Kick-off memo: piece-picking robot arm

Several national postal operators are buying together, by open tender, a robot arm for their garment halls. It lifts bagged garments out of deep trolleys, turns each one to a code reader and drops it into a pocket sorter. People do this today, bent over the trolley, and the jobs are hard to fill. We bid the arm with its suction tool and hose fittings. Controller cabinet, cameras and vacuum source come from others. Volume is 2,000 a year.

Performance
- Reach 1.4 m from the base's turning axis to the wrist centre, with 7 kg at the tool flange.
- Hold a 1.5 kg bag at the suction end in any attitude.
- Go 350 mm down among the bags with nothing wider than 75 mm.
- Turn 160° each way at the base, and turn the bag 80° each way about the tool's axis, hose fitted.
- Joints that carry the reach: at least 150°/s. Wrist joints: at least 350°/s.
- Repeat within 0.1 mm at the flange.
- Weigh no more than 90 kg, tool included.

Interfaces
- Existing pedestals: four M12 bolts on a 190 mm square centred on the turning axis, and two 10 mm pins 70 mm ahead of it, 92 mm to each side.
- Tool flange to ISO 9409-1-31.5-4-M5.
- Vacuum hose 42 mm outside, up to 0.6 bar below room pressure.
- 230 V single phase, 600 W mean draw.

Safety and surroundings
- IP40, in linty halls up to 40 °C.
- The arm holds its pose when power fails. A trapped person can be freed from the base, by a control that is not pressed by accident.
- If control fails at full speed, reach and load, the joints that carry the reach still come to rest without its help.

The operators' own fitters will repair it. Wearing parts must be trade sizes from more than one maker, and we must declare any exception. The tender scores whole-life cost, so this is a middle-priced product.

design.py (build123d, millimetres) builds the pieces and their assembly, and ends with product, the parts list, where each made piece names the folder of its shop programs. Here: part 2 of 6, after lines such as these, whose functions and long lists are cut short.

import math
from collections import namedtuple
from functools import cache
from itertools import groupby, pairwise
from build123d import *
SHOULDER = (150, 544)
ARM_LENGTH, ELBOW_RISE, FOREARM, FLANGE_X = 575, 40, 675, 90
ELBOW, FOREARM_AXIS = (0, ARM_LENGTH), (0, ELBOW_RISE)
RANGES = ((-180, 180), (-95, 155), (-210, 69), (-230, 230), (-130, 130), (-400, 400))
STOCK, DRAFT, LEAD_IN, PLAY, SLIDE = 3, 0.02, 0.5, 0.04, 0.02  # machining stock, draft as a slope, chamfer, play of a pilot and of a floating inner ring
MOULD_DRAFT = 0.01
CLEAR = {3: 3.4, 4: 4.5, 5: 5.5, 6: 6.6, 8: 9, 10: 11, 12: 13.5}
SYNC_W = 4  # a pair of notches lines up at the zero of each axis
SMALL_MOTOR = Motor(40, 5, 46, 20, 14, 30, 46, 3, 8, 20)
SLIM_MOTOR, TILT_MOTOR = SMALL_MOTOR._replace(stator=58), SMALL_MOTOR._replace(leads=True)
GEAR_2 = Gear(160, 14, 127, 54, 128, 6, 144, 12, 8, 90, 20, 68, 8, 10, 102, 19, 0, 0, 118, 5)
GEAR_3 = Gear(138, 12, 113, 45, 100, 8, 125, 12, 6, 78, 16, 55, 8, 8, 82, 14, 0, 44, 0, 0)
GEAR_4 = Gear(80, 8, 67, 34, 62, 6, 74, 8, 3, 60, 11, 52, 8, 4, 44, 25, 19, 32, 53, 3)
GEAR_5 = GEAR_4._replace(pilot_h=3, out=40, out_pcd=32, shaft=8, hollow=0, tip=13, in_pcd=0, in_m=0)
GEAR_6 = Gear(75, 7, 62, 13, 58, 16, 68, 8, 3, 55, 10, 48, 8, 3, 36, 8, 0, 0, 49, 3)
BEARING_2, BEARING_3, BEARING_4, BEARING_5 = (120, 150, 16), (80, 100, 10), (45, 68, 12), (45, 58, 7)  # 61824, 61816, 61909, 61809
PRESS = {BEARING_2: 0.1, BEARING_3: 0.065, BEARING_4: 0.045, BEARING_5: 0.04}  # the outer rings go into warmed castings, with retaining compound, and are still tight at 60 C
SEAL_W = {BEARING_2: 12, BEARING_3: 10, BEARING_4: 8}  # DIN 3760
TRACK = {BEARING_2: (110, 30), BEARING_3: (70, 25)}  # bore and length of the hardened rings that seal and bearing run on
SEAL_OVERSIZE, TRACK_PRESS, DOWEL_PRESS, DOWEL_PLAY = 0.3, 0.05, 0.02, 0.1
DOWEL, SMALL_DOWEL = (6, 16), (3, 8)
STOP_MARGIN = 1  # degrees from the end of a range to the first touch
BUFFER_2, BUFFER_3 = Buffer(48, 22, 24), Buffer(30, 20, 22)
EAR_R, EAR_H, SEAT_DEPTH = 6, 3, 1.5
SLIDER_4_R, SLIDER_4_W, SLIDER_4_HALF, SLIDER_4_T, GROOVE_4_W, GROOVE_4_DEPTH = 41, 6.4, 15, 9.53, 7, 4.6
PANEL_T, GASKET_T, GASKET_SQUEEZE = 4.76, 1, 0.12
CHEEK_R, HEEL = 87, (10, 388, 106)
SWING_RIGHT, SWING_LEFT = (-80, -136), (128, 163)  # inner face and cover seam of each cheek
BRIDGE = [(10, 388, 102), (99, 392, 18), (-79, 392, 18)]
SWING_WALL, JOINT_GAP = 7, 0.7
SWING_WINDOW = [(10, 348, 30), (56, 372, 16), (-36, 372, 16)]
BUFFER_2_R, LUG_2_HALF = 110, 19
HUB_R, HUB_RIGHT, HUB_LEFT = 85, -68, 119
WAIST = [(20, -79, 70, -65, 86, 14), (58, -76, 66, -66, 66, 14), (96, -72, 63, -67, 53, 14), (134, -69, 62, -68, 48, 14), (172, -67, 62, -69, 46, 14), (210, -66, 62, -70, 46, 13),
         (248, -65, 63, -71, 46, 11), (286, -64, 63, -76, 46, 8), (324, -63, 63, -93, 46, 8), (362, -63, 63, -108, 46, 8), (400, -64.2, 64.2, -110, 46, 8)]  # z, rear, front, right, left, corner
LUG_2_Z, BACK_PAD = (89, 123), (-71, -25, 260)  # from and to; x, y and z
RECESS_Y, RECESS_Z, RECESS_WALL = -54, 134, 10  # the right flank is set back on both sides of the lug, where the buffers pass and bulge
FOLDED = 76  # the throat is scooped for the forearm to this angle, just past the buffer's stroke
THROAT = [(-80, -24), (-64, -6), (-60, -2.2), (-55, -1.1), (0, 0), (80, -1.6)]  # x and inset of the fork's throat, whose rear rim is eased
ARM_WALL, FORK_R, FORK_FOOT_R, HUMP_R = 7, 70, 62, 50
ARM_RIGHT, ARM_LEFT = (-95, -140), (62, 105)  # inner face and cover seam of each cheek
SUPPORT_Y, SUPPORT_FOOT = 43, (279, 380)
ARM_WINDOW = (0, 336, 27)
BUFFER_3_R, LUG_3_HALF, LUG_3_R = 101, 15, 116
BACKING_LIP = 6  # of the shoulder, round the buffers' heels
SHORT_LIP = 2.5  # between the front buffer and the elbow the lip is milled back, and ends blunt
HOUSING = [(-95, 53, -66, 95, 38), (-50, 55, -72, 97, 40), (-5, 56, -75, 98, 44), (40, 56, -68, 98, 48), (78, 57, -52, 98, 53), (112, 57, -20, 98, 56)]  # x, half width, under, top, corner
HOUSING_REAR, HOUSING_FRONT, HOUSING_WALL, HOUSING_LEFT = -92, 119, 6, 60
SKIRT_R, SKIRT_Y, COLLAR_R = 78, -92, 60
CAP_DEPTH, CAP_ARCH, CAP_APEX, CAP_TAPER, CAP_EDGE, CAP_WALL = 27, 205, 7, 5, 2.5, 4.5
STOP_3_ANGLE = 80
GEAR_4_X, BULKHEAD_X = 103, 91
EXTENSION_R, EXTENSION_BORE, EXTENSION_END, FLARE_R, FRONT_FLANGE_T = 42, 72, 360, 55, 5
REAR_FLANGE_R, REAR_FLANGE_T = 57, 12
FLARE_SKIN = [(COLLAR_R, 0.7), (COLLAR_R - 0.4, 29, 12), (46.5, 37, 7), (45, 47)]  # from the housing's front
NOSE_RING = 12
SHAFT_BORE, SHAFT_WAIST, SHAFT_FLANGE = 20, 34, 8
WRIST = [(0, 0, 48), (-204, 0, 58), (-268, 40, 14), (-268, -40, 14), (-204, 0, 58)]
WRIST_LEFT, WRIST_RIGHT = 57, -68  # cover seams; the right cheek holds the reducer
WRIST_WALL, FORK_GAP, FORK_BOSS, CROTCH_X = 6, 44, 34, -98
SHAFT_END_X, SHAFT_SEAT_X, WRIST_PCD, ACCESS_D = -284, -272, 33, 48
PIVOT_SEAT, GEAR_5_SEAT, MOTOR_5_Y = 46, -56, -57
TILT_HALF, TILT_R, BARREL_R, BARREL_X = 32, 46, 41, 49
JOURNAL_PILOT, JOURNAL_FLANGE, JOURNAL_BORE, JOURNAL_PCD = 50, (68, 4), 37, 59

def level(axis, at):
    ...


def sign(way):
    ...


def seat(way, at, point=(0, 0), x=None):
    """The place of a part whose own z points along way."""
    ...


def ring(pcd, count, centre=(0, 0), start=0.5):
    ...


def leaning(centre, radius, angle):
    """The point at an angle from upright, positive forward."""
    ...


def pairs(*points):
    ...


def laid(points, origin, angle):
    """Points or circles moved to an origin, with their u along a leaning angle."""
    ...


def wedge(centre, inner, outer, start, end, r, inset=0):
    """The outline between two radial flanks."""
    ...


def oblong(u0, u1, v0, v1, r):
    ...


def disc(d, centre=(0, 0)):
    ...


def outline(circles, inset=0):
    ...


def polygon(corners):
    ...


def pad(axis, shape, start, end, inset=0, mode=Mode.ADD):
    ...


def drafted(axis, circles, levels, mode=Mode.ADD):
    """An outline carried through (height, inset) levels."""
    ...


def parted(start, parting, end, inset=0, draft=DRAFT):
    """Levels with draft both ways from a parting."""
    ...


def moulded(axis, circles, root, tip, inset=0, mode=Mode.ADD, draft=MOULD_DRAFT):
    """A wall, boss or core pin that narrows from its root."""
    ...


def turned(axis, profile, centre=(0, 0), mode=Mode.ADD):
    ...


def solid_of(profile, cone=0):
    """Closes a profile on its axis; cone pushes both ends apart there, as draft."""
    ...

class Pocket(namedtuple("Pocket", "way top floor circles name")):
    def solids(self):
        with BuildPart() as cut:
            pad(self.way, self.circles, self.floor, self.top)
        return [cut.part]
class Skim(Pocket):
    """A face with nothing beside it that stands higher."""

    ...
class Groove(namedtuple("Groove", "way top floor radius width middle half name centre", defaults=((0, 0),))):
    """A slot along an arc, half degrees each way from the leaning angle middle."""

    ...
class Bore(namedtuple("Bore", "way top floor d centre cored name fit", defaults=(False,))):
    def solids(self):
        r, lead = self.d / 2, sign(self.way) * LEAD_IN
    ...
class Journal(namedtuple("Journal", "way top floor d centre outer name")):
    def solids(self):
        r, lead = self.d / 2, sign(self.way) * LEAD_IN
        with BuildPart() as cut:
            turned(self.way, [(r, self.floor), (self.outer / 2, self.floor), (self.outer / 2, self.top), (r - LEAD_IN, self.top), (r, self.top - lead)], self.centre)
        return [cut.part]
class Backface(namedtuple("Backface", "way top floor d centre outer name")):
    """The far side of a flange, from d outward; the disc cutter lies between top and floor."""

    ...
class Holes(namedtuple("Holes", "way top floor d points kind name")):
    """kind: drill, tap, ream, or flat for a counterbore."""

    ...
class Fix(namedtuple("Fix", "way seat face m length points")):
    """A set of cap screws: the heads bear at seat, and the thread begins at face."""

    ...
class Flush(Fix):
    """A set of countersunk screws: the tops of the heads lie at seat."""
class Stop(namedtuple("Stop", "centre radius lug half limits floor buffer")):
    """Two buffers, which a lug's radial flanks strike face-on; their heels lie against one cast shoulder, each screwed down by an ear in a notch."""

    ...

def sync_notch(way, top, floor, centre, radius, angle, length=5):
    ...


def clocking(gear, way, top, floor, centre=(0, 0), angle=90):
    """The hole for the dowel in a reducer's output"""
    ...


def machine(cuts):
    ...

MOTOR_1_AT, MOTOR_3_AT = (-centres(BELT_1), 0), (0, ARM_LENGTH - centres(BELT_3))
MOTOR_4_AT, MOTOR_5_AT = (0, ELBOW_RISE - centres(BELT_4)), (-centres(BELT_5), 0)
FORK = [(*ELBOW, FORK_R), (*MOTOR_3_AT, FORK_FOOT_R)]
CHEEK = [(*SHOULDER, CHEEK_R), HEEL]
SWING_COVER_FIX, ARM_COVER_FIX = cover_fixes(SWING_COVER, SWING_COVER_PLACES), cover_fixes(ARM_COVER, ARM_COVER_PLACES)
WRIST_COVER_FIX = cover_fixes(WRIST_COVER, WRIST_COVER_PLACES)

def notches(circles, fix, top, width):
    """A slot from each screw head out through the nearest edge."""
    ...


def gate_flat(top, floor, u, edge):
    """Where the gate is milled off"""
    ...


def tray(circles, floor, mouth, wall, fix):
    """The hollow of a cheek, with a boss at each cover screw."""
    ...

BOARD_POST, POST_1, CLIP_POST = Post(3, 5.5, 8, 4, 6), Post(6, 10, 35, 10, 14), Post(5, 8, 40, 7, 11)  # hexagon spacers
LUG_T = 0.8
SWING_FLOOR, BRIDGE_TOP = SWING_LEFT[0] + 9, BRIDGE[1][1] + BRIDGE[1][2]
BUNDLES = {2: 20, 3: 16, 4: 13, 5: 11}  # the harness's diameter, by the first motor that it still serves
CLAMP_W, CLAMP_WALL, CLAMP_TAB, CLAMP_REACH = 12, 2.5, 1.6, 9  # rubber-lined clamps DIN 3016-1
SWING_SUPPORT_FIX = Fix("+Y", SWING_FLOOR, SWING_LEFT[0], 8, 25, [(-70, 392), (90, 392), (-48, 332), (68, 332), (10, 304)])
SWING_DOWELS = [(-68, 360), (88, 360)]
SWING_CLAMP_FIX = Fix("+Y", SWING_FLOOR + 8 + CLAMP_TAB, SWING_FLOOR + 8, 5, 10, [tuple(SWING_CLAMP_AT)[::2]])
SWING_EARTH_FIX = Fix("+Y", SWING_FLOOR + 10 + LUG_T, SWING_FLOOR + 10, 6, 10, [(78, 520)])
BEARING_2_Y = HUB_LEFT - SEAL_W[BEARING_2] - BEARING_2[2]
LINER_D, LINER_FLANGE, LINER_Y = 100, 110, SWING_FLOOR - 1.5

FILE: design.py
@cache
def swing_support_casting():
    inner, seam = SWING_LEFT
    with BuildPart() as casting:
        drafted("Y", CHEEK, parted(inner + 1, inner + 1, seam + STOCK))
        drafted("Y", BRIDGE, [(inner - 2, 2.3), (inner + 1, 2)])
        turned("Y", solid_of([(57.5, BEARING_2_Y - 2), (58.2, HUB_LEFT), (HUB_R + 1, HUB_LEFT), (HUB_R + 1.5, inner + 1)]), SHOULDER)
        add(tray(CHEEK, SWING_FLOOR, seam + 6, SWING_WALL, SWING_COVER_FIX[0]), mode=Mode.SUBTRACT)
        for point in SWING_SUPPORT_FIX.points:
            drafted("Y", disc(18, point), [(SWING_FLOOR - 1, 0), (SWING_FLOOR + 2, 0.5)])
        drafted("Y", disc(14, *SWING_CLAMP_FIX.points), [(SWING_FLOOR - 1, 0), (SWING_CLAMP_FIX.face + 2, 0.5)])
        drafted("Y", disc(15, *SWING_EARTH_FIX.points), [(SWING_FLOOR - 1, 0), (SWING_EARTH_FIX.face + 2, 0.5)])
        drafted("Y", SWING_WINDOW, [(inner - 4, -0.3), (inner + 1, 0), (SWING_FLOOR + 4, -0.6)], Mode.SUBTRACT)
        turned("Y", solid_of([(48.5, BEARING_2_Y - 4), (47, inner + 1), (47.3, SWING_FLOOR - 3), (51, SWING_FLOOR + 1)]), SHOULDER, Mode.SUBTRACT)
    return casting.part


SWING_SUPPORT_CUTS = [
    Skim("+Y", SWING_LEFT[1] + 4, SWING_LEFT[1], CHEEK, "cover seam"), SWING_COVER_FIX[0].tapped("cover threads"),
    SWING_SUPPORT_FIX.sunk("screw seats", SWING_FLOOR + 3), SWING_SUPPORT_FIX.clear("screw holes", SWING_LEFT[0] - 2),
    Holes("+Y", SWING_CLAMP_FIX.face + 3, SWING_CLAMP_FIX.face, 16, SWING_CLAMP_FIX.points, "flat", "clamp seat"), SWING_CLAMP_FIX.tapped("clamp thread"),
    Bore("+Y", SWING_FLOOR + 1, LINER_Y, LINER_FLANGE + 2, SHOULDER, 92, "liner seat"), Bore("+Y", LINER_Y, BEARING_2_Y - 1, LINER_D, SHOULDER, 92, "liner bore"),
    Holes("+Y", SWING_EARTH_FIX.face + 3, SWING_EARTH_FIX.face, 16, SWING_EARTH_FIX.points, "flat", "earth seat"), SWING_EARTH_FIX.tapped("earth thread"),
    Skim("-Y", BEARING_2_Y - 3, BEARING_2_Y, disc(118, SHOULDER), "journal end"), Journal("-Y", BEARING_2_Y, HUB_LEFT + 2, TRACK[BEARING_2][0] + TRACK_PRESS, SHOULDER, 2 * CHEEK_R + 2, "journal"),
    sync_notch("-Y", HUB_LEFT + 2, HUB_LEFT + 7, SHOULDER, HUB_R - 1, 90),
    Pocket("-Y", SWING_LEFT[0] - 3, SWING_LEFT[0], BRIDGE, "joint face"), gate_flat(SWING_LEFT[0], SWING_LEFT[0] + 12, HEEL[0], HEEL[1] - HEEL[2] + 0.8),
    Holes("-Y", SWING_LEFT[0], SWING_FLOOR + 1, DOWEL[0] + DOWEL_PLAY, SWING_DOWELS, "drill", "dowel holes")]


def make_swing_support():
    with BuildPart() as support:
        add(swing_support_casting())
        machine(SWING_SUPPORT_CUTS)
    return support.part


# ================================================================ lower arm and its support
MOTOR_3_Y, PLATE_3_T, ARM_FLOOR = -112, 6.35, ARM_LEFT[0] + 8
MOTOR_3_WINDOW = oblong(-33, 33, MOTOR_3_AT[1] - 34, MOTOR_3_AT[1] + 34, 9)
PLATE_3 = [(-43, -12, 7), (-25, -26, 7), (25, -26, 7), (43, -12, 7), (43, 26, 7), (-43, 26, 7)]
CASE_2_FIX = Fix("-Y", HUB_RIGHT - GEAR_2.flange, HUB_RIGHT, GEAR_2.m, 30, ring(GEAR_2.pcd, GEAR_2.n))
CASE_3_FIX = Fix("+Y", ARM_RIGHT[0] + GEAR_3.flange, ARM_RIGHT[0], GEAR_3.m, 25, ring(GEAR_3.pcd, GEAR_3.n, ELBOW))
PLATE_3_FIX = Fix("-Y", MOTOR_3_Y - PLATE_3_T, MOTOR_3_Y, 5, 14, [(x, MOTOR_3_AT[1] + z) for z, x in pairs((-12, 43), (24, 43))])
ARM_FOOT_FIX = Fix("+Y", SUPPORT_Y + 9, SUPPORT_Y, 8, 25, [(48, 293), (-48, 293)])
ARM_SUPPORT_FIX = Fix("+Y", ARM_FLOOR - 2, SUPPORT_Y, 8, 40, [(42, 362), (-42, 362)])
ARM_DOWELS = [(48, 328), (-48, 328)]
ARM_CLAMP_FIX = Fix("+Y", ARM_FLOOR + 8 + CLAMP_TAB, ARM_FLOOR + 8, 5, 10, [(BUNDLES[3] / 2 + CLAMP_REACH, 410)])
ARM_EARTH_FIX = Fix("+Y", ARM_FLOOR + 10 + LUG_T, ARM_FLOOR + 10, 4, 8, [(-36, 480)])
STOP_3 = Stop(ELBOW, BUFFER_3_R, STOP_3_ANGLE, LUG_3_HALF, RANGES[2], ARM_RIGHT[0] - SEAT_DEPTH, BUFFER_3)
BUFFER_3_FIX = STOP_3.fix()
LUG_2 = wedge((0, 0), 60, 150, -LUG_2_HALF, LUG_2_HALF, 3)
HUB_BLEND = oblong(-56, 48, 40, 130, 3)


def scoop(radius):
    """Round the folded forearm."""
    with BuildPart() as tube:
        with Locations(Pos(0, 0, ARM_LENGTH) * Rot(0, FOLDED, 0) * seat("+X", EXTENSION_END - 120, FOREARM_AXIS)):
            Cylinder(radius, 160)
    return tube.part


def waist(wall=0):
    """The lower arm's shank; its flanks lean in from the parting."""
    sections = []
    for z, rear, front, right, left, corner in WAIST:
        r, lean = max(corner - wall, 5), 1.4
        x0, x1, y0, y1 = rear + wall + r, front - wall - r, right + wall + r, left - wall - r
        circles = [(x1, y0 + lean, r), (x1, y1 - lean, r), (0, y1 - 40, r + 40), (x0, y1 - lean, r), (x0, y0 + lean, r), (0, y0 + 40, r + 40)]
        sections.append(level("Z", z + 1.5 * wall * (z == WAIST[-2][0])) * outline(circles))
    return sections


@cache
def arm_body():
    inner, seam = ARM_RIGHT
    with BuildPart() as body:
        pad("Y", FORK, seam - 6, inner + 6)
        drafted("X", oblong(seam - 4, inner + 2.5, 270, 670, 1.8), parted(-80, 0, 80), Mode.INTERSECT)
        loft(waist())
        drafted("X", oblong(inner - 1, 80, SUPPORT_FOOT[1], 478, 20), THROAT, Mode.SUBTRACT)
        add(scoop(EXTENSION_R + 2), mode=Mode.SUBTRACT)
        with BuildPart(mode=Mode.SUBTRACT) as recess:
            drafted("X", oblong(-90, RECESS_Y, 0, RECESS_Z, 5), parted(-90, 0, 90, draft=-DRAFT))
            pad("Y", LUG_2, -100, RECESS_Y + 4, mode=Mode.SUBTRACT)
            fillet(recess.edges(Select.NEW), 3)
        xs, zs = zip(*[corner for face in STOP_3.faces() for corner in laid(pairs((BUFFER_3.length, BUFFER_3.half)), *face)])
        drafted("X", oblong(inner - 6, STOP_3.top(), min(zs) - BACKING_LIP, max(zs) + 2, 3), parted(min(xs) - 2, 0, max(xs) + BACKING_LIP))  # backs the buffers
        turned("Y", solid_of([(HUMP_R, inner - 8), (HUMP_R, SUPPORT_Y - 12, 14), (20, SUPPORT_Y - 2)]), MOTOR_3_AT)
        turned("Y", solid_of([(HUB_R, HUB_RIGHT - STOCK), (HUB_R, HUB_LEFT + STOCK)]))
        with BuildPart():  # blends the shank into the hub
            turned("Y", [(HUB_R - 4, 44), (HUB_R - 1, 84), (HUB_R + 0.5, 56, 20), (HUB_R + 34, 46), (HUB_R + 34, 44)])
            pad("Y", HUB_BLEND, 30, 90, mode=Mode.INTERSECT)
        with BuildPart():  # stop lug
            drafted("X", oblong(SWING_RIGHT[0] + 1.5, -60, *LUG_2_Z, 3), parted(-50, 0, 50))
            pad("Y", LUG_2, -90, -50, mode=Mode.INTERSECT)
        drafted("X", oblong(BACK_PAD[1] - 24, BACK_PAD[1] + 24, BACK_PAD[2] - 10, BACK_PAD[2] + 10, 5), [(-60, -0.6), (BACK_PAD[0], 0)])
    return body.part


@cache
def arm_room():
    inner, seam = ARM_RIGHT
    with BuildPart() as room:
        add(tray(FORK, inner - 9, seam - 7, ARM_WALL - 1, ARM_COVER_FIX[1]))
        pad("Y", [(*ELBOW, FORK_R + 1)], inner - 22, inner, mode=Mode.SUBTRACT)
        for point in BUFFER_3_FIX.points:
            pad("Y", [(*point, 9), (*ELBOW, 9)], inner - 22, inner, mode=Mode.SUBTRACT)
            pad("Y", [(*point, 9), (point[0], SUPPORT_FOOT[1], 9)], MOTOR_3_Y - 2, inner, mode=Mode.SUBTRACT)  # the ribs run on under the shoulder, to the motor's web
        loft(waist(ARM_WALL)[:-1])
        pad("Y", disc(2 * HUB_R - 6), HUB_RIGHT - 8, HUB_RIGHT + 27, mode=Mode.SUBTRACT)  # ring for the reducer's threads
        pad("X", oblong(-90, RECESS_Y + RECESS_WALL, 0, RECESS_Z + RECESS_WALL, 12), -90, 90, mode=Mode.SUBTRACT)  # wall behind the lug and its recess
        pad("Y", oblong(-70, 70, 280, MOTOR_3_AT[1] + 44, 5), MOTOR_3_Y - 2, inner - 4, mode=Mode.SUBTRACT)  # web for the motor plate
        pad("Y", disc(GEAR_3.pilot - 6, ELBOW), seam, inner + 8)
        pad("Y", MOTOR_3_WINDOW, seam, SUPPORT_Y - 22)
        for side in (1, -1):
            pad("Z", oblong(*sorted((side * 34, side * 70)), SUPPORT_Y - 27, SUPPORT_Y + 5, 6), 280, 385, mode=Mode.SUBTRACT)  # bosses for the support
        pad("Y", [ARM_WINDOW], 0, SUPPORT_Y + 8)
        turned("Y", solid_of([(61, HUB_RIGHT - 8), (61, HUB_RIGHT + 28), (HUB_R - 8, HUB_RIGHT + 30, 6), (HUB_R - 8, BEARING_2_Y - 8, 6), (70.5, BEARING_2_Y - 6), (72, HUB_LEFT + 8)]))
        with BuildPart():  # follows the shank's blend into the hub, for an even wall
            turned("Y", solid_of([(HUB_R + 20, 40), (HUB_R - 7, 52, 16), (HUB_R - 10, 74)]))
            pad("Y", HUB_BLEND, 30, 90, mode=Mode.INTERSECT)
        add(scoop(EXTENSION_R + 2 + ARM_WALL), mode=Mode.SUBTRACT)
    return room.part


ARM_HUB_CUTS = [
    Bore("-Y", HUB_RIGHT - 4, HUB_RIGHT, 2 * HUB_R + 6, (0, 0), 122, "reducer face"), Bore("-Y", HUB_RIGHT, HUB_RIGHT + 30, GEAR_2.pilot, (0, 0), 122, "reducer pilot", True),
    CASE_2_FIX.tapped("reducer threads"),
    Skim("+Y", HUB_LEFT + 5, HUB_LEFT, disc(2 * HUB_R), "hub end"), Bore("+Y", HUB_LEFT, BEARING_2_Y, BEARING_2[1] - PRESS[BEARING_2], (0, 0), 138, "bearing seat", True),
    sync_notch("+Y", HUB_LEFT, HUB_LEFT - 5, (0, 0), HUB_R - 1.5, 90)]
ARM_FORK_CUTS = [
    Skim("-Y", ARM_RIGHT[1] - 5, ARM_RIGHT[1], FORK, "cover seam"), ARM_COVER_FIX[1].tapped("cover threads"),
    Pocket("-Y", ARM_RIGHT[1], MOTOR_3_Y, [(u, MOTOR_3_AT[1] + v, r + 1.5) for u, v, r in PLATE_3], "motor plate seat"), PLATE_3_FIX.tapped("motor plate threads"),
    Pocket("+Y", SUPPORT_Y + 4, SUPPORT_Y, oblong(-78, 78, SUPPORT_FOOT[0] - 3, 414, 12), "support seat"), ARM_FOOT_FIX.tapped("support threads"), ARM_SUPPORT_FIX.tapped("support threads"),
    Holes("+Y", SUPPORT_Y, SUPPORT_Y - 10, DOWEL[0] - DOWEL_PRESS, ARM_DOWELS, "ream", "dowel holes"),
    Bore("+Y", ARM_RIGHT[0] + 10, ARM_RIGHT[0], 2 * SKIRT_R + 6, ELBOW, GEAR_3.pilot - 6, "reducer face"),
    *STOP_3.cuts(),
    Pocket("+Y", STOP_3.top() + 1, ARM_RIGHT[0], laid(oblong(0, BUFFER_3.length - SHORT_LIP, -BUFFER_3.half - 10, -BUFFER_3.half + 10, 5.2), *STOP_3.faces()[1]), "end of the lip"),
    *[Pocket("+Y", ARM_RIGHT[0] + 10, ARM_RIGHT[0], disc(96, leaning(ELBOW, BUFFER_3_R, angle + turn)), "way of the stop lug") for angle, turn in zip(STOP_3.angles(), (20, -20))],
    Bore("+Y", ARM_RIGHT[0], ARM_RIGHT[0] - 23, GEAR_3.pilot, ELBOW, GEAR_3.pilot - 6, "reducer pilot", True), CASE_3_FIX.tapped("reducer threads"),
    Holes("-X", BACK_PAD[0], BACK_PAD[0] + 7, 4, [(BACK_PAD[1] + y, BACK_PAD[2]) for y in (16, -16)], "tap", "fitting threads")]


def make_lower_arm():
    with BuildPart() as arm:
        add(arm_body())
        add(arm_room(), mode=Mode.SUBTRACT)
        machine(ARM_HUB_CUTS + ARM_FORK_CUTS)
    return arm.part


BEARING_3_Y, JOURNAL_3_Y = HOUSING_LEFT - SEAL_W[BEARING_3] - BEARING_3[2], ARM_LEFT[0] - TRACK[BEARING_3][1]
SUPPORT_PARTING = SUPPORT_Y + 7


@cache
def arm_support_casting():
    inner, seam = ARM_LEFT
    foot = oblong(-62, 62, *SUPPORT_FOOT, 8)
    with BuildPart() as casting:
        drafted("Y", FORK, parted(inner + 1, inner + 1, seam + STOCK, -0.4))
        drafted("Y", foot, parted(SUPPORT_Y - 2, SUPPORT_PARTING, SUPPORT_PARTING))
        loft([level("Y", SUPPORT_PARTING) * outline(foot), level("Y", inner + 10) * outline([(18, 340, 42), (52, 385, 8), (-52, 385, 8), (-18, 340, 42)])], ruled=True)
        for point in ARM_FOOT_FIX.points:
            drafted("Y", disc(22, point), [(SUPPORT_PARTING, 0), (inner + 1, 1)])
        turned("Y", solid_of([(37.5, JOURNAL_3_Y - 2), (38, SUPPORT_PARTING), (38, HOUSING_LEFT), (FORK_R - 0.5, HOUSING_LEFT), (FORK_R - 0.5, inner + 1)]), ELBOW)
        add(tray(FORK, ARM_FLOOR, seam + 6, ARM_WALL - 1, ARM_COVER_FIX[0]), mode=Mode.SUBTRACT)
        for fix in (ARM_CLAMP_FIX, ARM_EARTH_FIX):
            drafted("Y", disc(14, *fix.points), [(ARM_FLOOR - 1, 0), (fix.face + 2, 0.5)])
        drafted("Y", [ARM_WINDOW], [(SUPPORT_Y - 4, -0.5), (SUPPORT_PARTING, 0), (ARM_FLOOR + 4, -5)], Mode.SUBTRACT)
        turned("Y", solid_of([(31, JOURNAL_3_Y - 4), (28.4, JOURNAL_3_Y + 4), (28, SUPPORT_PARTING), (28.6, ARM_FLOOR - 4, 6), (34, ARM_FLOOR + 1)]), ELBOW, Mode.SUBTRACT)
    return casting.part


ARM_SUPPORT_CUTS = [
    Skim("+Y", ARM_LEFT[1] + 4, ARM_LEFT[1], FORK, "cover seam"), ARM_COVER_FIX[0].tapped("cover threads"),
    ARM_FOOT_FIX.sunk("screw seats", ARM_LEFT[0] + 12), ARM_SUPPORT_FIX.sunk("screw seats", ARM_FLOOR + 3),
    Holes("+Y", ARM_CLAMP_FIX.face + 3, ARM_CLAMP_FIX.face, 14, ARM_CLAMP_FIX.points, "flat", "clamp seat"), ARM_CLAMP_FIX.tapped("clamp thread"),
    Holes("+Y", ARM_EARTH_FIX.face + 3, ARM_EARTH_FIX.face, 14, ARM_EARTH_FIX.points, "flat", "earth seat"), ARM_EARTH_FIX.tapped("earth thread"),
    Skim("-Y", JOURNAL_3_Y - 3, JOURNAL_3_Y, disc(78, ELBOW), "journal end"), Journal("-Y", JOURNAL_3_Y, ARM_LEFT[0], TRACK[BEARING_3][0] + TRACK_PRESS, ELBOW, 2 * FORK_R + 4, "journal"),
    sync_notch("-Y", ARM_LEFT[0], ARM_LEFT[0] + 5, ELBOW, FORK_R - 2, 0),
    Skim("-Y", SUPPORT_Y - 3, SUPPORT_Y, oblong(-63, 63, *SUPPORT_FOOT, 8), "foot"), ARM_FOOT_FIX.clear_from_behind("screw holes"), ARM_SUPPORT_FIX.clear_from_behind("screw holes"),
    gate_flat(SUPPORT_Y - 2, SUPPORT_PARTING + 3, 0, SUPPORT_FOOT[0] + 0.5), Holes("-Y", SUPPORT_Y, SUPPORT_Y + 8, DOWEL[0] + DOWEL_PLAY, ARM_DOWELS, "drill", "dowel holes")]


def make_arm_support():
    with BuildPart() as support:
        add(arm_support_casting())
        machine(ARM_SUPPORT_CUTS)
    return support.part


# ================================================================ elbow housing, its cap and the extension
OUT_3_Y = ARM_RIGHT[0] + GEAR_3.length
OUT_3_FIX = Fix("+Y", OUT_3_Y + 10, OUT_3_Y, GEAR_3.out_m, 25, ring(GEAR_3.out_pcd, GEAR_3.out_n))
CASE_4_FIX = Fix("+X", GEAR_4_X + GEAR_4.flange, GEAR_4_X, GEAR_4.m, 16, ring(GEAR_4.pcd, GEAR_4.n, FOREARM_AXIS))
COLLAR_ANGLES = (36, 72, 108, 150, -36, -72, -108, -150)  # uneven, so that the extension goes on one way only
COLLAR_RING = [leaning(FOREARM_AXIS, 50, a) for a in COLLAR_ANGLES]  # the same at both ends: a long key reaches the rear screws through the front holes
EXTENSION_FIX = Fix("+X", HOUSING_FRONT + REAR_FLANGE_T, HOUSING_FRONT, 5, 25, COLLAR_RING)
ELBOW_CLAMP_FIX = Fix("-X", HOUSING_REAR - CLAMP_TAB, HOUSING_REAR, 5, 10, [(38, 16)])
ELBOW_EARTH_FIX = Fix("-X", HOUSING_REAR - LUG_T, HOUSING_REAR, 4, 8, [(-43, 38)])
CAP_FIX = Fix("-X", HOUSING_REAR - 4, HOUSING_REAR, 4, 12, [(y, z) for z, y in pairs((57, 45), (-47, 41))])
SPIGOT_D, SPIGOT_H, FLOAT = GEAR_4.od + 2, 4, 0.2  # the spigots float, so that the shaft centres its bearing
LUG_3 = wedge((0, 0), 56, LUG_3_R, STOP_3_ANGLE - LUG_3_HALF, STOP_3_ANGLE + LUG_3_HALF, 4)
REAR_WINDOW = oblong(-38, 38, -52, 82, 26)
BELT_WINDOW, BELT_WINDOW_Z, BELT_COVER = oblong(55, 86, -31, 31, 5.2), 88, (43, 98, -36, 36)  # belt 4 is seen, laid on and tensioned through it
BELT_COVER_FIX = Fix("+Z", BELT_WINDOW_Z + PANEL_T, BELT_WINDOW_Z, 4, 12, pairs((49, 16), (92, 16)))


def housing_outline(half, under, top, corner):
    """Crowned above and below, for draft."""
    y, crown = half - corner, 0.04 * (half - corner)
    return [(y, under + corner + crown, corner), (y, top - corner - crown, corner), (0, top - corner, corner),
            (-y, top - corner - crown, corner), (-y, under + corner + crown, corner), (0, under + corner, corner)]


@cache
def housing_body():
    with BuildPart() as body:
        loft([level("X", x) * outline(housing_outline(*row)) for x, *row in HOUSING])
        turned("X", solid_of([(COLLAR_R - 7, 80), (COLLAR_R, 98, 20), (COLLAR_R, HOUSING_FRONT + STOCK)]), FOREARM_AXIS)
        turned("Y", solid_of([(SKIRT_R - 1, SKIRT_Y - STOCK), (SKIRT_R + 0.9, 0), (FORK_R + 0.5, 42), (FORK_R - 0.2, HOUSING_LEFT + STOCK)]))
        drafted("Y", LUG_3, [(SKIRT_Y - 2, 0), (-30, -1.3)])
        drafted("Y", oblong(*BELT_COVER[:2], 70, BELT_WINDOW_Z + STOCK, 3), parted(BELT_COVER[2], 0, BELT_COVER[3]))  # seat of the belt cover
    return body.part

@cache
def housing_room():
    with BuildPart() as room:
        loft([level("X", x) * outline(housing_outline(*row), HOUSING_WALL) for x, *row in HOUSING])
        pad("X", oblong(-70, 70, -90, 110, 5), HOUSING_REAR + 14, BULKHEAD_X, mode=Mode.INTERSECT)
        pad("Y", disc(130), -70, OUT_3_FIX.seat + 2, mode=Mode.SUBTRACT)  # web for the reducer's output
        pad("Y", disc(BEARING_3[1] + 18), BEARING_3_Y - 5, 70, mode=Mode.SUBTRACT)  # boss for the bearing
        for point in BELT_COVER_FIX.points:
            pad("Z", disc(11, point), BELT_WINDOW_Z - 14, ELBOW_RISE + COLLAR_R, mode=Mode.SUBTRACT)
        for x0, x1 in ((BELT_COVER[0] - 6, BELT_COVER[0] + 14), (BELT_COVER[1] - 14, BELT_COVER[1])):  # the window's sills
            pad("Z", oblong(x0, x1, -45, 45, 3), BELT_WINDOW_Z - 5, ELBOW_RISE + COLLAR_R, mode=Mode.SUBTRACT)
        pad("X", REAR_WINDOW, HOUSING_REAR - 8, HOUSING_REAR + 20)
        pad("X", disc(14, *ELBOW_CLAMP_FIX.points), HOUSING_REAR - 8, HOUSING_REAR + 15, mode=Mode.SUBTRACT)
        turned("X", solid_of([(28, BULKHEAD_X - 5), (28, GEAR_4_X + STOCK), (38, GEAR_4_X + STOCK), (38, HOUSING_FRONT + 8)]), FOREARM_AXIS)
        turned("Y", solid_of([(68, SKIRT_Y - 6), (67.5, SKIRT_Y + 14), (55, SKIRT_Y + 14), (54.5, OUT_3_Y - 5), (15, OUT_3_Y - 5), (15, 0), (46, 30), (47, HOUSING_LEFT + 6)]))
    return room.part


HOUSING_CUTS = [
    Skim("-Y", SKIRT_Y - 4, SKIRT_Y, [(0, 0, SKIRT_R), LUG_3[3], LUG_3[0]], "skirt"), Bore("-Y", SKIRT_Y, SKIRT_Y + 17, GEAR_3.od + 3, (0, 0), 106, "room for the reducer flange"),
    Bore("-Y", SKIRT_Y + 17, OUT_3_Y - 3, GEAR_3.body + 3, (0, 0), 28, "room for the reducer"), Bore("-Y", OUT_3_Y - 3, OUT_3_Y, GEAR_3.out, (0, 0), 28, "output pilot", True),
    OUT_3_FIX._replace(seat=OUT_3_FIX.seat + 2).clear_from_behind("output screw holes"), clocking(GEAR_3, "-Y", OUT_3_Y, OUT_3_FIX.seat + 3),
    Skim("+Y", HOUSING_LEFT + 4, HOUSING_LEFT, disc(2 * FORK_R), "hub end"), Bore("+Y", HOUSING_LEFT, BEARING_3_Y, BEARING_3[1] - PRESS[BEARING_3], (0, 0), 90, "bearing seat", True),
    Bore("+Y", OUT_3_FIX.seat + 3, OUT_3_FIX.seat, 73, (0, 0), 28, "screw seat"), sync_notch("+Y", HOUSING_LEFT, HOUSING_LEFT - 3, (0, 0), FORK_R - 2, 0),
    Skim("+X", HOUSING_FRONT + 4, HOUSING_FRONT, disc(2 * COLLAR_R, FOREARM_AXIS), "front face"), Bore("+X", HOUSING_FRONT, GEAR_4_X, SPIGOT_D, FOREARM_AXIS, 54, "spigot bore", True),
    Bore("+X", GEAR_4_X, BULKHEAD_X - 1, GEAR_4.pilot, FOREARM_AXIS, 54, "reducer pilot", True), CASE_4_FIX.tapped("reducer threads"), EXTENSION_FIX.tapped("extension threads"),
    Skim("-X", HOUSING_REAR - 4, HOUSING_REAR, housing_outline(*HOUSING[0][1:]), "cap seam"), CAP_FIX.tapped("cap threads"), ELBOW_CLAMP_FIX.tapped("clamp thread"),
    ELBOW_EARTH_FIX.tapped("earth thread"),
    Pocket("+Z", ELBOW_RISE + COLLAR_R + 1, BELT_WINDOW_Z, oblong(BELT_COVER[0] - 1, BELT_COVER[1] + 1, -46, 46, 7), "belt cover seat"),
    Pocket("+Z", BELT_WINDOW_Z, BELT_WINDOW_Z - 9, BELT_WINDOW, "belt window"), BELT_COVER_FIX.tapped("belt cover threads")]


def make_elbow_housing():
    with BuildPart() as housing:
        add(housing_body())
        add(housing_room(), mode=Mode.SUBTRACT)
        machine(HOUSING_CUTS)
    return housing.part


CAP_OUTLINE = oblong(-HOUSING[0][1], HOUSING[0][1], *HOUSING[0][2:])


def arched(wall=0):
    """Leaning sides under a crown that is bent one way only."""
    drafted("X", CAP_OUTLINE, [(HOUSING_REAR + 2 + wall, wall), (HOUSING_REAR - CAP_DEPTH - 1, CAP_TAPER + wall)])
    pad("Y", disc(2 * (CAP_ARCH - wall), (HOUSING_REAR - CAP_DEPTH + CAP_ARCH, CAP_APEX)), -60, 60, mode=Mode.INTERSECT)


def cap_body():
    with BuildPart() as body:
        arched()
        fillet(body.faces().filter_by(GeomType.CYLINDER).sort_by(SortBy.AREA)[-1].edges(), CAP_EDGE)
    return body.part


def cap_room():
    with BuildPart() as room:
        arched(CAP_WALL)
        for y, z in CAP_FIX.points:
            drafted("X", [(y, z, 11), (y * 1.4, z + min(z, 0) * 0.25, 11)], [(HOUSING_REAR + 5, 0.5), (HOUSING_REAR - CAP_DEPTH, -1)], Mode.SUBTRACT)
    return room.part


CAP_CUTS = [Skim("+X", HOUSING_REAR + STOCK, HOUSING_REAR, CAP_OUTLINE, "seam"), *notches(CAP_OUTLINE, CAP_FIX, HOUSING_REAR - CAP_DEPTH - 1, 13), CAP_FIX.clear_from_behind("screw holes")]


def make_housing_cap():
    with BuildPart() as cap:
        add(cap_body())
        add(cap_room(), mode=Mode.SUBTRACT)
        machine(CAP_CUTS)
    return cap.part


BEARING_4_X = EXTENSION_END - SPIGOT_H - 0.2 - BEARING_4[2]
NOSE_FIX = Fix("-X", EXTENSION_END - FRONT_FLANGE_T, EXTENSION_END, 4, 12, COLLAR_RING)
FLARE_SCREW_X = REAR_FLANGE_T / 2
FLARE_FIX = [Flush(way, ELBOW_RISE + sign(way) * (COLLAR_R - 0.3), ELBOW_RISE + sign(way) * REAR_FLANGE_R, 3, 10, [(HOUSING_FRONT + FLARE_SCREW_X, 0)]) for way in ("+Z", "-Z")]


@cache
def extension_body():
    rear, front = EXTENSION_FIX.seat + 1.5, NOSE_FIX.seat - 1.5
    with BuildPart() as body:
        turned("X", solid_of([(REAR_FLANGE_R + 2, HOUSING_FRONT - SPIGOT_H - STOCK), (REAR_FLANGE_R + 2, rear), (EXTENSION_R, rear + 1, 3), (EXTENSION_R, front - 22, 40),
                              (EXTENSION_R + 3.5, front - 0.6), (FLARE_R, front), (FLARE_R, EXTENSION_END + STOCK)]), FOREARM_AXIS)
    return body.part


@cache
def extension_room():
    with BuildPart() as room:
        turned("X", solid_of([(EXTENSION_BORE / 2, HOUSING_FRONT - 12), (EXTENSION_BORE / 2, BEARING_4_X - 14), (31, BEARING_4_X - 6), (31, EXTENSION_END + 8)]), FOREARM_AXIS)
    return room.part


EXTENSION_CUTS = [
    Skim("-X", HOUSING_FRONT - SPIGOT_H - 4, HOUSING_FRONT - SPIGOT_H, disc(2 * COLLAR_R, FOREARM_AXIS), "spigot end"),
    Journal("-X", HOUSING_FRONT - SPIGOT_H, HOUSING_FRONT, SPIGOT_D - FLOAT, FOREARM_AXIS, 2 * COLLAR_R + 8, "spigot"), EXTENSION_FIX.clear_from_behind("screw holes"),
    Journal("-X", HOUSING_FRONT, EXTENSION_FIX.seat + 2, 2 * REAR_FLANGE_R, FOREARM_AXIS, 2 * COLLAR_R + 20, "rim of the flange"),
    Backface("-X", EXTENSION_FIX.seat, EXTENSION_FIX.seat + 4, 2 * EXTENSION_R + 6.4, FOREARM_AXIS, 2 * COLLAR_R + 8, "screw seat"),
    Skim("+X", EXTENSION_END + 4, EXTENSION_END, disc(2 * FLARE_R, FOREARM_AXIS), "front end"), Bore("+X", EXTENSION_END, BEARING_4_X, BEARING_4[1] - PRESS[BEARING_4], FOREARM_AXIS, 60, "bearing seat", True),
    NOSE_FIX.clear_from_behind("screw holes")._replace(d=5), Backface("+X", NOSE_FIX.seat, NOSE_FIX.seat - 4, 2 * EXTENSION_R + 7, FOREARM_AXIS, 2 * FLARE_R + 8, "screw seat"),
    *[fix.tapped("flare thread") for fix in FLARE_FIX]]


def make_extension():
    with BuildPart() as extension:
        add(extension_body())
        add(extension_room(), mode=Mode.SUBTRACT)
        machine(EXTENSION_CUTS)
    return extension.part


FLARE_LINING = [(EXTENSION_R + 0.8, 47.5), (44, 35.4, 9), (REAR_FLANGE_R, 27.4, 9.5), (REAR_FLANGE_R, 0.2)]


def make_flare_shell():
    """The upper or lower half of the smooth flare over the extension's rear flange; a piece of its own, so that the screws' seats can be cut"""
    with BuildPart() as shell:
        turned("X", FLARE_SKIN + FLARE_LINING)
        split(bisect_by=Plane.XY.offset(0.1))
        add(Pos(FLARE_SCREW_X, 0, FLARE_FIX[0].seat - ELBOW_RISE) * countersink(FLARE_FIX[0].m), mode=Mode.SUBTRACT)
    return shell.part


# ================================================================ wrist fork and tilt body
NECK_X, PLATE_5_T = EXTENSION_END + NOSE_RING + 1 - FOREARM, 3.04
PLATE_5 = oblong(-36, 36, -27, 27, 6)
WRIST_FIX = Fix("+X", SHAFT_SEAT_X, SHAFT_END_X, 5, 20, ring(WRIST_PCD, 8))
CASE_5_FIX = Fix("-Y", GEAR_5_SEAT - GEAR_5.flange, GEAR_5_SEAT, GEAR_5.m, 16, ring(GEAR_5.pcd, GEAR_5.n))
JOURNAL_FIX = Fix("+Y", PIVOT_SEAT + JOURNAL_FLANGE[1], PIVOT_SEAT, 3, 10, ring(JOURNAL_PCD, 4))
PLATE_5_FIX = Fix("-Y", MOTOR_5_Y - PLATE_5_T, MOTOR_5_Y, 4, 10, pairs((MOTOR_5_AT[0] + 30, 21), (MOTOR_5_AT[0] - 30, 21)))
WRIST_CLAMP_FIX = Fix("+Y", MOTOR_5_Y + 7 + CLIP_POST.length + CLAMP_TAB, MOTOR_5_Y + 7 + CLIP_POST.length, 5, 10, [(-254, -BUNDLES[5] / 2 - CLAMP_REACH)])
WRIST_EARTH_FIX = Fix("+Y", WRIST_LEFT + LUG_T, WRIST_LEFT, 4, 8, [(-51, 30), (-51, 18)])  # for the harness, and for the lead to the tilt body
PINCH_X, PINCH_Z = -38, -27  # where motor 6's leads are clamped on the fork
CASSETTE_FIX = Fix("+Y", WRIST_LEFT + 3, WRIST_LEFT, 3, 8, [(PINCH_X, z) for z in (PINCH_Z - 8, PINCH_Z + 8, -PINCH_Z)])
WRIST_POST_Y, WRIST_DOWEL = WRIST_CLAMP_FIX.face - CLIP_POST.length, (WRIST_PCD / 2, 0)
SLIDER_4_TRAVEL = (RANGES[3][1] + STOP_MARGIN) / 2  # in the nose ring's groove, and again in the fork's
GUIDE_Z, GUIDE_T = 60, 3.04
GUIDE_FIX = Fix("+Z", GUIDE_Z + GUIDE_T, GUIDE_Z, 5, 12, pairs((-145, 13), (-225, 13)))


@cache
def wrist_body():
    with BuildPart() as body:
        drafted("Y", WRIST, parted(WRIST_RIGHT - 2, 0, WRIST_LEFT + 2))
        turned("X", solid_of([(FLARE_R, NECK_X - STOCK), (FLARE_R, -280), (FLARE_R - 4, -258)]))
        for x in {x for x, _ in GUIDE_FIX.points}:
            drafted("Y", oblong(x - 9, x + 9, 45, GUIDE_Z + 2, 3), parted(-30, 0, 30))
    return body.part


@cache
def wrist_gap():
    with BuildPart() as gap:
        pad("Z", oblong(CROTCH_X, 80, -FORK_GAP, FORK_GAP, 14), -70, 70)
        for side in (1, -1):
            turned("Y", solid_of([(43, side * FORK_BOSS, 2), (45, side * (FORK_GAP + 1))]), mode=Mode.SUBTRACT)
    return gap.part


@cache
def wrist_room():
    with BuildPart() as room:
        pad("Y", WRIST, WRIST_RIGHT - 6, WRIST_LEFT + 6, inset=WRIST_WALL + 1)
        pad("Z", oblong(SHAFT_SEAT_X + 2, -44, -80, 80, 3), -70, 70, mode=Mode.INTERSECT)
        pad("Z", oblong(CROTCH_X - WRIST_WALL, 80, -FORK_GAP - 7, FORK_GAP + 7, 18), -70, 70, mode=Mode.SUBTRACT)
        pad("Y", oblong(-290, MOTOR_5_AT[0] + 42, -70, 70, 3), MOTOR_5_Y - 2, MOTOR_5_Y + 8, mode=Mode.SUBTRACT)  # web for the motor plate
        pad("Y", oblong(MOTOR_5_AT[0] - 23, MOTOR_5_AT[0] + 23, -23, 23, 6), WRIST_RIGHT, 0)
        for point in WRIST_COVER_FIX[0].points[2:]:
            pad("Y", disc(9, point), -80, 80, mode=Mode.SUBTRACT)
        for point in GUIDE_FIX.points:
            pad("Z", disc(14, point), GUIDE_Z - 17, GUIDE_Z, mode=Mode.SUBTRACT)
        pad("Y", oblong(-58, -38, 11, 37, 5), FORK_GAP, WRIST_LEFT + 6, mode=Mode.SUBTRACT)  # pad for the earth screws
        pad("X", disc(ACCESS_D), CROTCH_X - 12, CROTCH_X + 4)
    return room.part


WRIST_CUTS = [
    Skim("+Y", WRIST_LEFT + 3, WRIST_LEFT, WRIST, "cover seam"), WRIST_COVER_FIX[0].tapped("cover threads"),
    Pocket("+Y", WRIST_LEFT, -25, oblong(SHAFT_SEAT_X, SHAFT_SEAT_X + 26, -34, 34, 11), "seat of the shaft screws"),
    Bore("+Y", WRIST_LEFT, PIVOT_SEAT, JOURNAL_FLANGE[0] + 2, (0, 0), 42, "journal seat"), Bore("+Y", PIVOT_SEAT, FORK_BOSS - 1, JOURNAL_PILOT, (0, 0), 42, "journal pilot", True),
    JOURNAL_FIX.tapped("journal threads"), CASSETTE_FIX.tapped("cassette threads"), WRIST_EARTH_FIX.tapped("earth threads"),
    Skim("-Y", WRIST_RIGHT - 3, WRIST_RIGHT, WRIST, "cover seam"), WRIST_COVER_FIX[1].tapped("cover threads"),
    Bore("-Y", WRIST_RIGHT, GEAR_5_SEAT, GEAR_5.od + 1, (0, 0), 54, "reducer seat"), Bore("-Y", GEAR_5_SEAT, 1 - FORK_BOSS, GEAR_5.body, (0, 0), 54, "reducer pilot", True),
    CASE_5_FIX.tapped("reducer threads"), Pocket("-Y", MOTOR_5_Y - 3, MOTOR_5_Y, [(MOTOR_5_AT[0] + u, v, r + 2) for u, v, r in PLATE_5], "motor plate seat"),
    PLATE_5_FIX.tapped("motor plate threads", MOTOR_5_Y + 8), Holes("-Y", MOTOR_5_Y - 2, WRIST_POST_Y + 3, CLIP_POST.m, WRIST_CLAMP_FIX.points, "tap", "spacer thread"),
    Holes("+Y", WRIST_POST_Y + 2, WRIST_POST_Y, 12, WRIST_CLAMP_FIX.points, "flat", "spacer seat"), sync_notch("+Y", WRIST_LEFT, FORK_GAP - 1, (0, 0), WRIST[0][2] - 2.5, 90),
    Skim("-X", NECK_X - 5, NECK_X, disc(2 * FLARE_R), "neck"), Holes("-X", NECK_X, SHAFT_SEAT_X + 3, SHAFT_BORE, [(0, 0)], "drill", "cable way"),
    Bore("-X", NECK_X, SHAFT_END_X, BEARING_4[0] + PLAY, (0, 0), 0, "shaft pilot", True), WRIST_FIX.clear_from_behind("shaft screw holes"),
    Holes("-X", SHAFT_END_X, SHAFT_END_X + 5, SMALL_DOWEL[0] + DOWEL_PLAY, [WRIST_DOWEL], "ream", "dowel hole"), sync_notch("-X", NECK_X, NECK_X + 4, (0, 0), FLARE_R - 1.5, 0),
    Groove("-X", NECK_X, NECK_X + GROOVE_4_DEPTH, SLIDER_4_R, GROOVE_4_W, 180, SLIDER_4_TRAVEL + SLIDER_4_HALF, "way of the slider"),
    Skim("+Z", GUIDE_Z + 3, GUIDE_Z, oblong(-236, -134, -30, 30, 3), "fitting pads"), GUIDE_FIX.tapped("fitting threads")]


@cache
def wrist_pivots():
    with BuildPart() as cored:
        turned("Y", solid_of([(28, WRIST_RIGHT - 6), (28, 0), (22, 0), (22, WRIST_LEFT + 6)]))
    return cored.part


def make_wrist_fork():
    with BuildPart() as fork:
        add(wrist_body())
        for hollow in (wrist_gap(), wrist_room(), wrist_pivots()):
            add(hollow, mode=Mode.SUBTRACT)
        machine(WRIST_CUTS)
    return fork.part


GEAR_5_Y = GEAR_5_SEAT - GEAR_5.flange
OUT_5_Y, GEAR_6_X = GEAR_5_Y + GEAR_5.length, 66
OUT_5_FIX = Fix("+Y", OUT_5_Y + 5, OUT_5_Y, GEAR_5.out_m, 14, ring(GEAR_5.out_pcd, GEAR_5.out_n))  # class 12.9 at 5.5 kN each, 115 MPa under the washer: they grip 85 N m
CASE_6_FIX = Fix("+X", GEAR_6_X + GEAR_6.flange, GEAR_6_X, GEAR_6.m, 16, ring(GEAR_6.pcd, GEAR_6.n))
TILT_EARTH_FIX = Fix("+Y", OUT_5_FIX.seat + LUG_T, OUT_5_FIX.seat, 4, 6, [(0, 23)])


@cache
def tilt_body():
    with BuildPart() as body:
        pad("Y", [(28.3 - TILT_R, 9, 28), (28 - TILT_R, 0, 28), (28.3 - TILT_R, -9, 28), (0, 0, 40), (50, -19, 6), (50, 19, 6), (0, 0, 40)], -40, 40)
        pad("X", polygon([(TILT_HALF + 2.5, 0), (TILT_HALF + 1.5, 50), (-TILT_HALF - 1.5, 50), (-TILT_HALF - 2.5, 0), (-TILT_HALF - 1.5, -50), (TILT_HALF + 1.5, -50)]), -60, 60, mode=Mode.INTERSECT)
        turned("X", solid_of([(TILT_HALF - 0.2, 28), (TILT_HALF - 0.2, BARREL_X - 5), (BARREL_R, BARREL_X - 2, 3), (BARREL_R, GEAR_6_X + STOCK)]))
    return body.part


@cache
def tilt_room():
    with BuildPart() as room:
        pad("Y", [(-27, 11, 14), (-27, -11, 14), (0, 0, 34), (38, -19, 4), (38, 19, 4), (0, 0, 34)], -23, 22)
        pad("X", disc(GEAR_6.pilot - 5), 36, GEAR_6_X + 8)
        pad("Y", disc(51), 0, TILT_HALF + 8)
    return room.part


TILT_CUTS = [
    Skim("+X", GEAR_6_X + 4, GEAR_6_X, disc(2 * BARREL_R), "reducer face"), Bore("+X", GEAR_6_X, 35, GEAR_6.pilot, (0, 0), 44, "reducer pilot", True), CASE_6_FIX.tapped("reducer threads"),
    *[Pocket(way, sign(way) * BARREL_R, sign(way) * TILT_HALF, oblong(-58, BARREL_X - 3, -58, 58, 10), "flank") for way in ("+Y", "-Y")],
    Bore("+Y", TILT_HALF, TILT_HALF - BEARING_5[2], BEARING_5[1] - PRESS[BEARING_5], (0, 0), 50, "bearing seat", True),
    Bore("+Y", TILT_HALF - BEARING_5[2], 21, 54, (0, 0), 50, "shoulder"), Bore("+Y", -22, OUT_5_FIX.seat, 54, (0, 0), 0, "screw seat"),
    Bore("-Y", -TILT_HALF, OUT_5_Y, GEAR_5.out, (0, 0), 0, "output pilot", True), OUT_5_FIX.clear_from_behind("output screw holes"), clocking(GEAR_5, "-Y", OUT_5_Y, OUT_5_FIX.seat + 1),
    Holes("-Y", -TILT_HALF, TILT_EARTH_FIX.face + 2, TILT_EARTH_FIX.m, TILT_EARTH_FIX.points, "tap", "earth thread"),
    Pocket("+Y", BARREL_R, BARREL_R - 1, [(x, 0, SYNC_W / 2) for x in (BARREL_X - 2, BARREL_X + 6)], "zero notch"), sync_notch("+X", GEAR_6_X, GEAR_6_X - 3, (0, 0), BARREL_R - 1.5, 0)]


def make_tilt_body():
    with BuildPart() as tilt:
        add(tilt_body())
        add(tilt_room(), mode=Mode.SUBTRACT)
        machine(TILT_CUTS)
    return tilt.part


# ================================================================ the leads of motor 6 across axis 5
# Three flat leads lie on edge as a clock spring, wedged in a spool that turns with the tilt body and pinched under the cassette's foot on the fork.
# Over the axis's range the coil has 1.4 to 2.1 turns, and never bends tighter than the hub: 9 thicknesses.
FLAT_LEADS, LEAD_W, LEAD_SQUEEZE = (1.3, 1.3, 1), 8, 0.3  # resolver, power and brake, earth
LEAD_GAP, COIL_TURNS = sum(FLAT_LEADS) - LEAD_SQUEEZE, 1.75
SPOOL_R, CASSETTE_R, CASSETTE_WALL, CASSETTE_TOP = 11, 32, 1.5, WRIST_LEFT + 11
COIL_TOP, JAW_X, OUTLET_HALF, OUTLET_Y = CASSETTE_TOP - CASSETTE_WALL, -SPOOL_R - sum(FLAT_LEADS), 12.5, TILT_MOTOR.side / 2 - 1
WEDGE_FOOT, WEDGE_SEAT, WEDGE_BACK = 51, 58, (-3.7, -3)
LEAD_SOCKET, SOCKET_WALL, SOCKET_PROUD, SOCKET_PLAY, SOCKET_BARB = 14, (-78, -75), 6, 0.2, 0.7
SPOOL_FIX = Fix("+Y", OUTLET_Y + 3, OUTLET_Y, 3, 8, pairs((-8.8, 9.6)))
WEDGE_FIX = Fix("+Y", WEDGE_SEAT + 4, WEDGE_SEAT, 3, 8, [(2, 0)])
SPOOL_FLOOR, SPOOL_TOP, SPOOL_WALL, LEAD_WAY, WELL_D, WELL_BOSS = WRIST_LEFT - 2.7, COIL_TOP - 0.7, 2, LEAD_W / 2 + 0.5, 5.9, 9.2
LEAD_SOCKETS = [seat("-X", SOCKET_WALL[0] - SOCKET_PROUD, (WRIST_LEFT + 4, z), (0, 0, 1)) for z in (PINCH_Z, PINCH_Z + 18)]


def spool_wells():
    """What is cored from above the coil's floor: the screws' wells, the wedge's slot and the hole for a heat-set insert."""
    with BuildPart() as wells:
        for point in SPOOL_FIX.points:
            drafted("Y", disc(WELL_D, point), parted(SPOOL_FIX.seat, SPOOL_FIX.seat, COIL_TOP, draft=-MOULD_DRAFT))
            pad("Y", disc(CLEAR[SPOOL_FIX.m], point), OUTLET_Y, SPOOL_FIX.seat)
        loft([level("Y", y) * outline(oblong(JAW_X, back, -LEAD_WAY, LEAD_WAY, 0.4), MOULD_DRAFT * (WEDGE_SEAT - y))
              for y, back in zip((WEDGE_FOOT, WEDGE_SEAT, COIL_TOP), (*WEDGE_BACK, WEDGE_BACK[1]))], ruled=True)
        pad("Y", disc(WEDGE_FIX.m + 1, *WEDGE_FIX.points), WEDGE_FOOT, WEDGE_SEAT)
    return wells.part


def make_lead_spool():
    hub, jaw, coil = disc(2 * SPOOL_R), oblong(JAW_X - SPOOL_WALL, 0, -LEAD_WAY - SPOOL_WALL, LEAD_WAY + SPOOL_WALL, 2.4), SPOOL_FLOOR + SPOOL_WALL
    with BuildPart() as spool:
        pad("Y", disc(JOURNAL_FLANGE[0]), SPOOL_FLOOR, coil)
        for circles in (hub, jaw):  # the jaw keeps the leads off the journal
            moulded("Y", circles, coil, SPOOL_TOP)
        for circles in (hub, jaw, *[disc(WELL_BOSS, point) for point in SPOOL_FIX.points]):
            moulded("Y", circles, SPOOL_FLOOR, OUTLET_Y)
        for mouth, web in ((OUTLET_Y, WEDGE_SEAT - 2.5), (SPOOL_TOP, WEDGE_SEAT)):
            with BuildPart(mode=Mode.SUBTRACT):
                moulded("Y", hub, mouth, web, SPOOL_WALL)
                for point in SPOOL_FIX.points:
                    moulded("Y", disc(WELL_BOSS + 0.2, point), web, mouth, mode=Mode.SUBTRACT)
        moulded("Y", disc(8, *WEDGE_FIX.points), WEDGE_SEAT - 1, WEDGE_FOOT)
        moulded("Y", oblong(WEDGE_BACK[0] - 0.2, -1.5, -9.4, 9.4, 0.4), WEDGE_SEAT - 1, WEDGE_FOOT)  # backs the wedge
        add(spool_wells(), mode=Mode.SUBTRACT)
        moulded("Y", oblong(JAW_X, -5, -LEAD_WAY, LEAD_WAY, 0.4), OUTLET_Y, WEDGE_FOOT, MOULD_DRAFT * (WEDGE_SEAT + OUTLET_Y - 2 * WEDGE_FOOT), Mode.SUBTRACT)  # the sockets pass while the wedge is out
        moulded("Y", oblong(JAW_X - 4, JAW_X + 2, -LEAD_WAY, LEAD_WAY, 0.4), OUTLET_Y, OUTLET_Y + 6, 0.2, Mode.SUBTRACT)
        moulded("Y", [(-SPOOL_R - 0.4, 4.6, 1), (1 - SPOOL_R, 8, 1), (JAW_X - 3, 8, 1), (JAW_X - 3, 4.6, 1)], SPOOL_TOP, coil, mode=Mode.SUBTRACT)  # mouth
    return spool.part


def wedge_pocket():
    with BuildPart() as pocket:
        moulded("Y", oblong(JAW_X + LEAD_GAP + 2, WEDGE_BACK[0] - 1.5, 1.8 - LEAD_W / 2, LEAD_W / 2 - 1.8, 0.8), COIL_TOP, WEDGE_FOOT + 2)
    return pocket.part


def make_lead_wedge():
    face, top, tab, lean = JAW_X + LEAD_GAP, COIL_TOP - 1, WEDGE_SEAT + 1, 0.08
    with BuildPart() as clamp:
        pad("Z", polygon([(face + lean, WEDGE_FOOT, 2), (WEDGE_BACK[0] - lean, WEDGE_FOOT), (WEDGE_BACK[1], WEDGE_SEAT), (WEDGE_BACK[1], tab), (6, tab), (6, WEDGE_FIX.seat),
                          (WEDGE_BACK[1], WEDGE_FIX.seat), (WEDGE_BACK[1] - lean, top), (face + lean, top), (face, tab)]), -LEAD_W, LEAD_W)
        drafted("Y", oblong(JAW_X, SPOOL_R, -LEAD_W / 2, LEAD_W / 2, 1), parted(WEDGE_FOOT, tab, top, draft=MOULD_DRAFT), Mode.INTERSECT)
        add(wedge_pocket(), mode=Mode.SUBTRACT)
        holes(CLEAR[WEDGE_FIX.m] + 0.4, WEDGE_FIX.points, tab, WEDGE_FIX.seat, "Y")
    return clamp.part


def socket_holes():
    with BuildPart() as pins:
        for place, circles in zip(LEAD_SOCKETS, (disc(plug_size(SMALL_MOTOR)[0]), resolver_outline())):
            extrude(place * outline(circles, -SOCKET_PLAY), SOCKET_WALL[0] - SOCKET_WALL[1] - SOCKET_PROUD)
    return pins.part


def cassette_wells():
    """Sunk from the top: the screws' wells, and the hollow of the foot that pinches the leads."""
    with BuildPart() as wells:
        for point in CASSETTE_FIX.points:
            moulded("Y", disc(WELL_D + 0.2, point), CASSETTE_TOP, CASSETTE_FIX.seat)
        moulded("Y", oblong(PINCH_X - 2.8, PINCH_X + 2.8, PINCH_Z - 3.5, PINCH_Z + 3.5, 0.8), CASSETTE_TOP, WRIST_LEFT + LEAD_GAP + 2)
    return wells.part
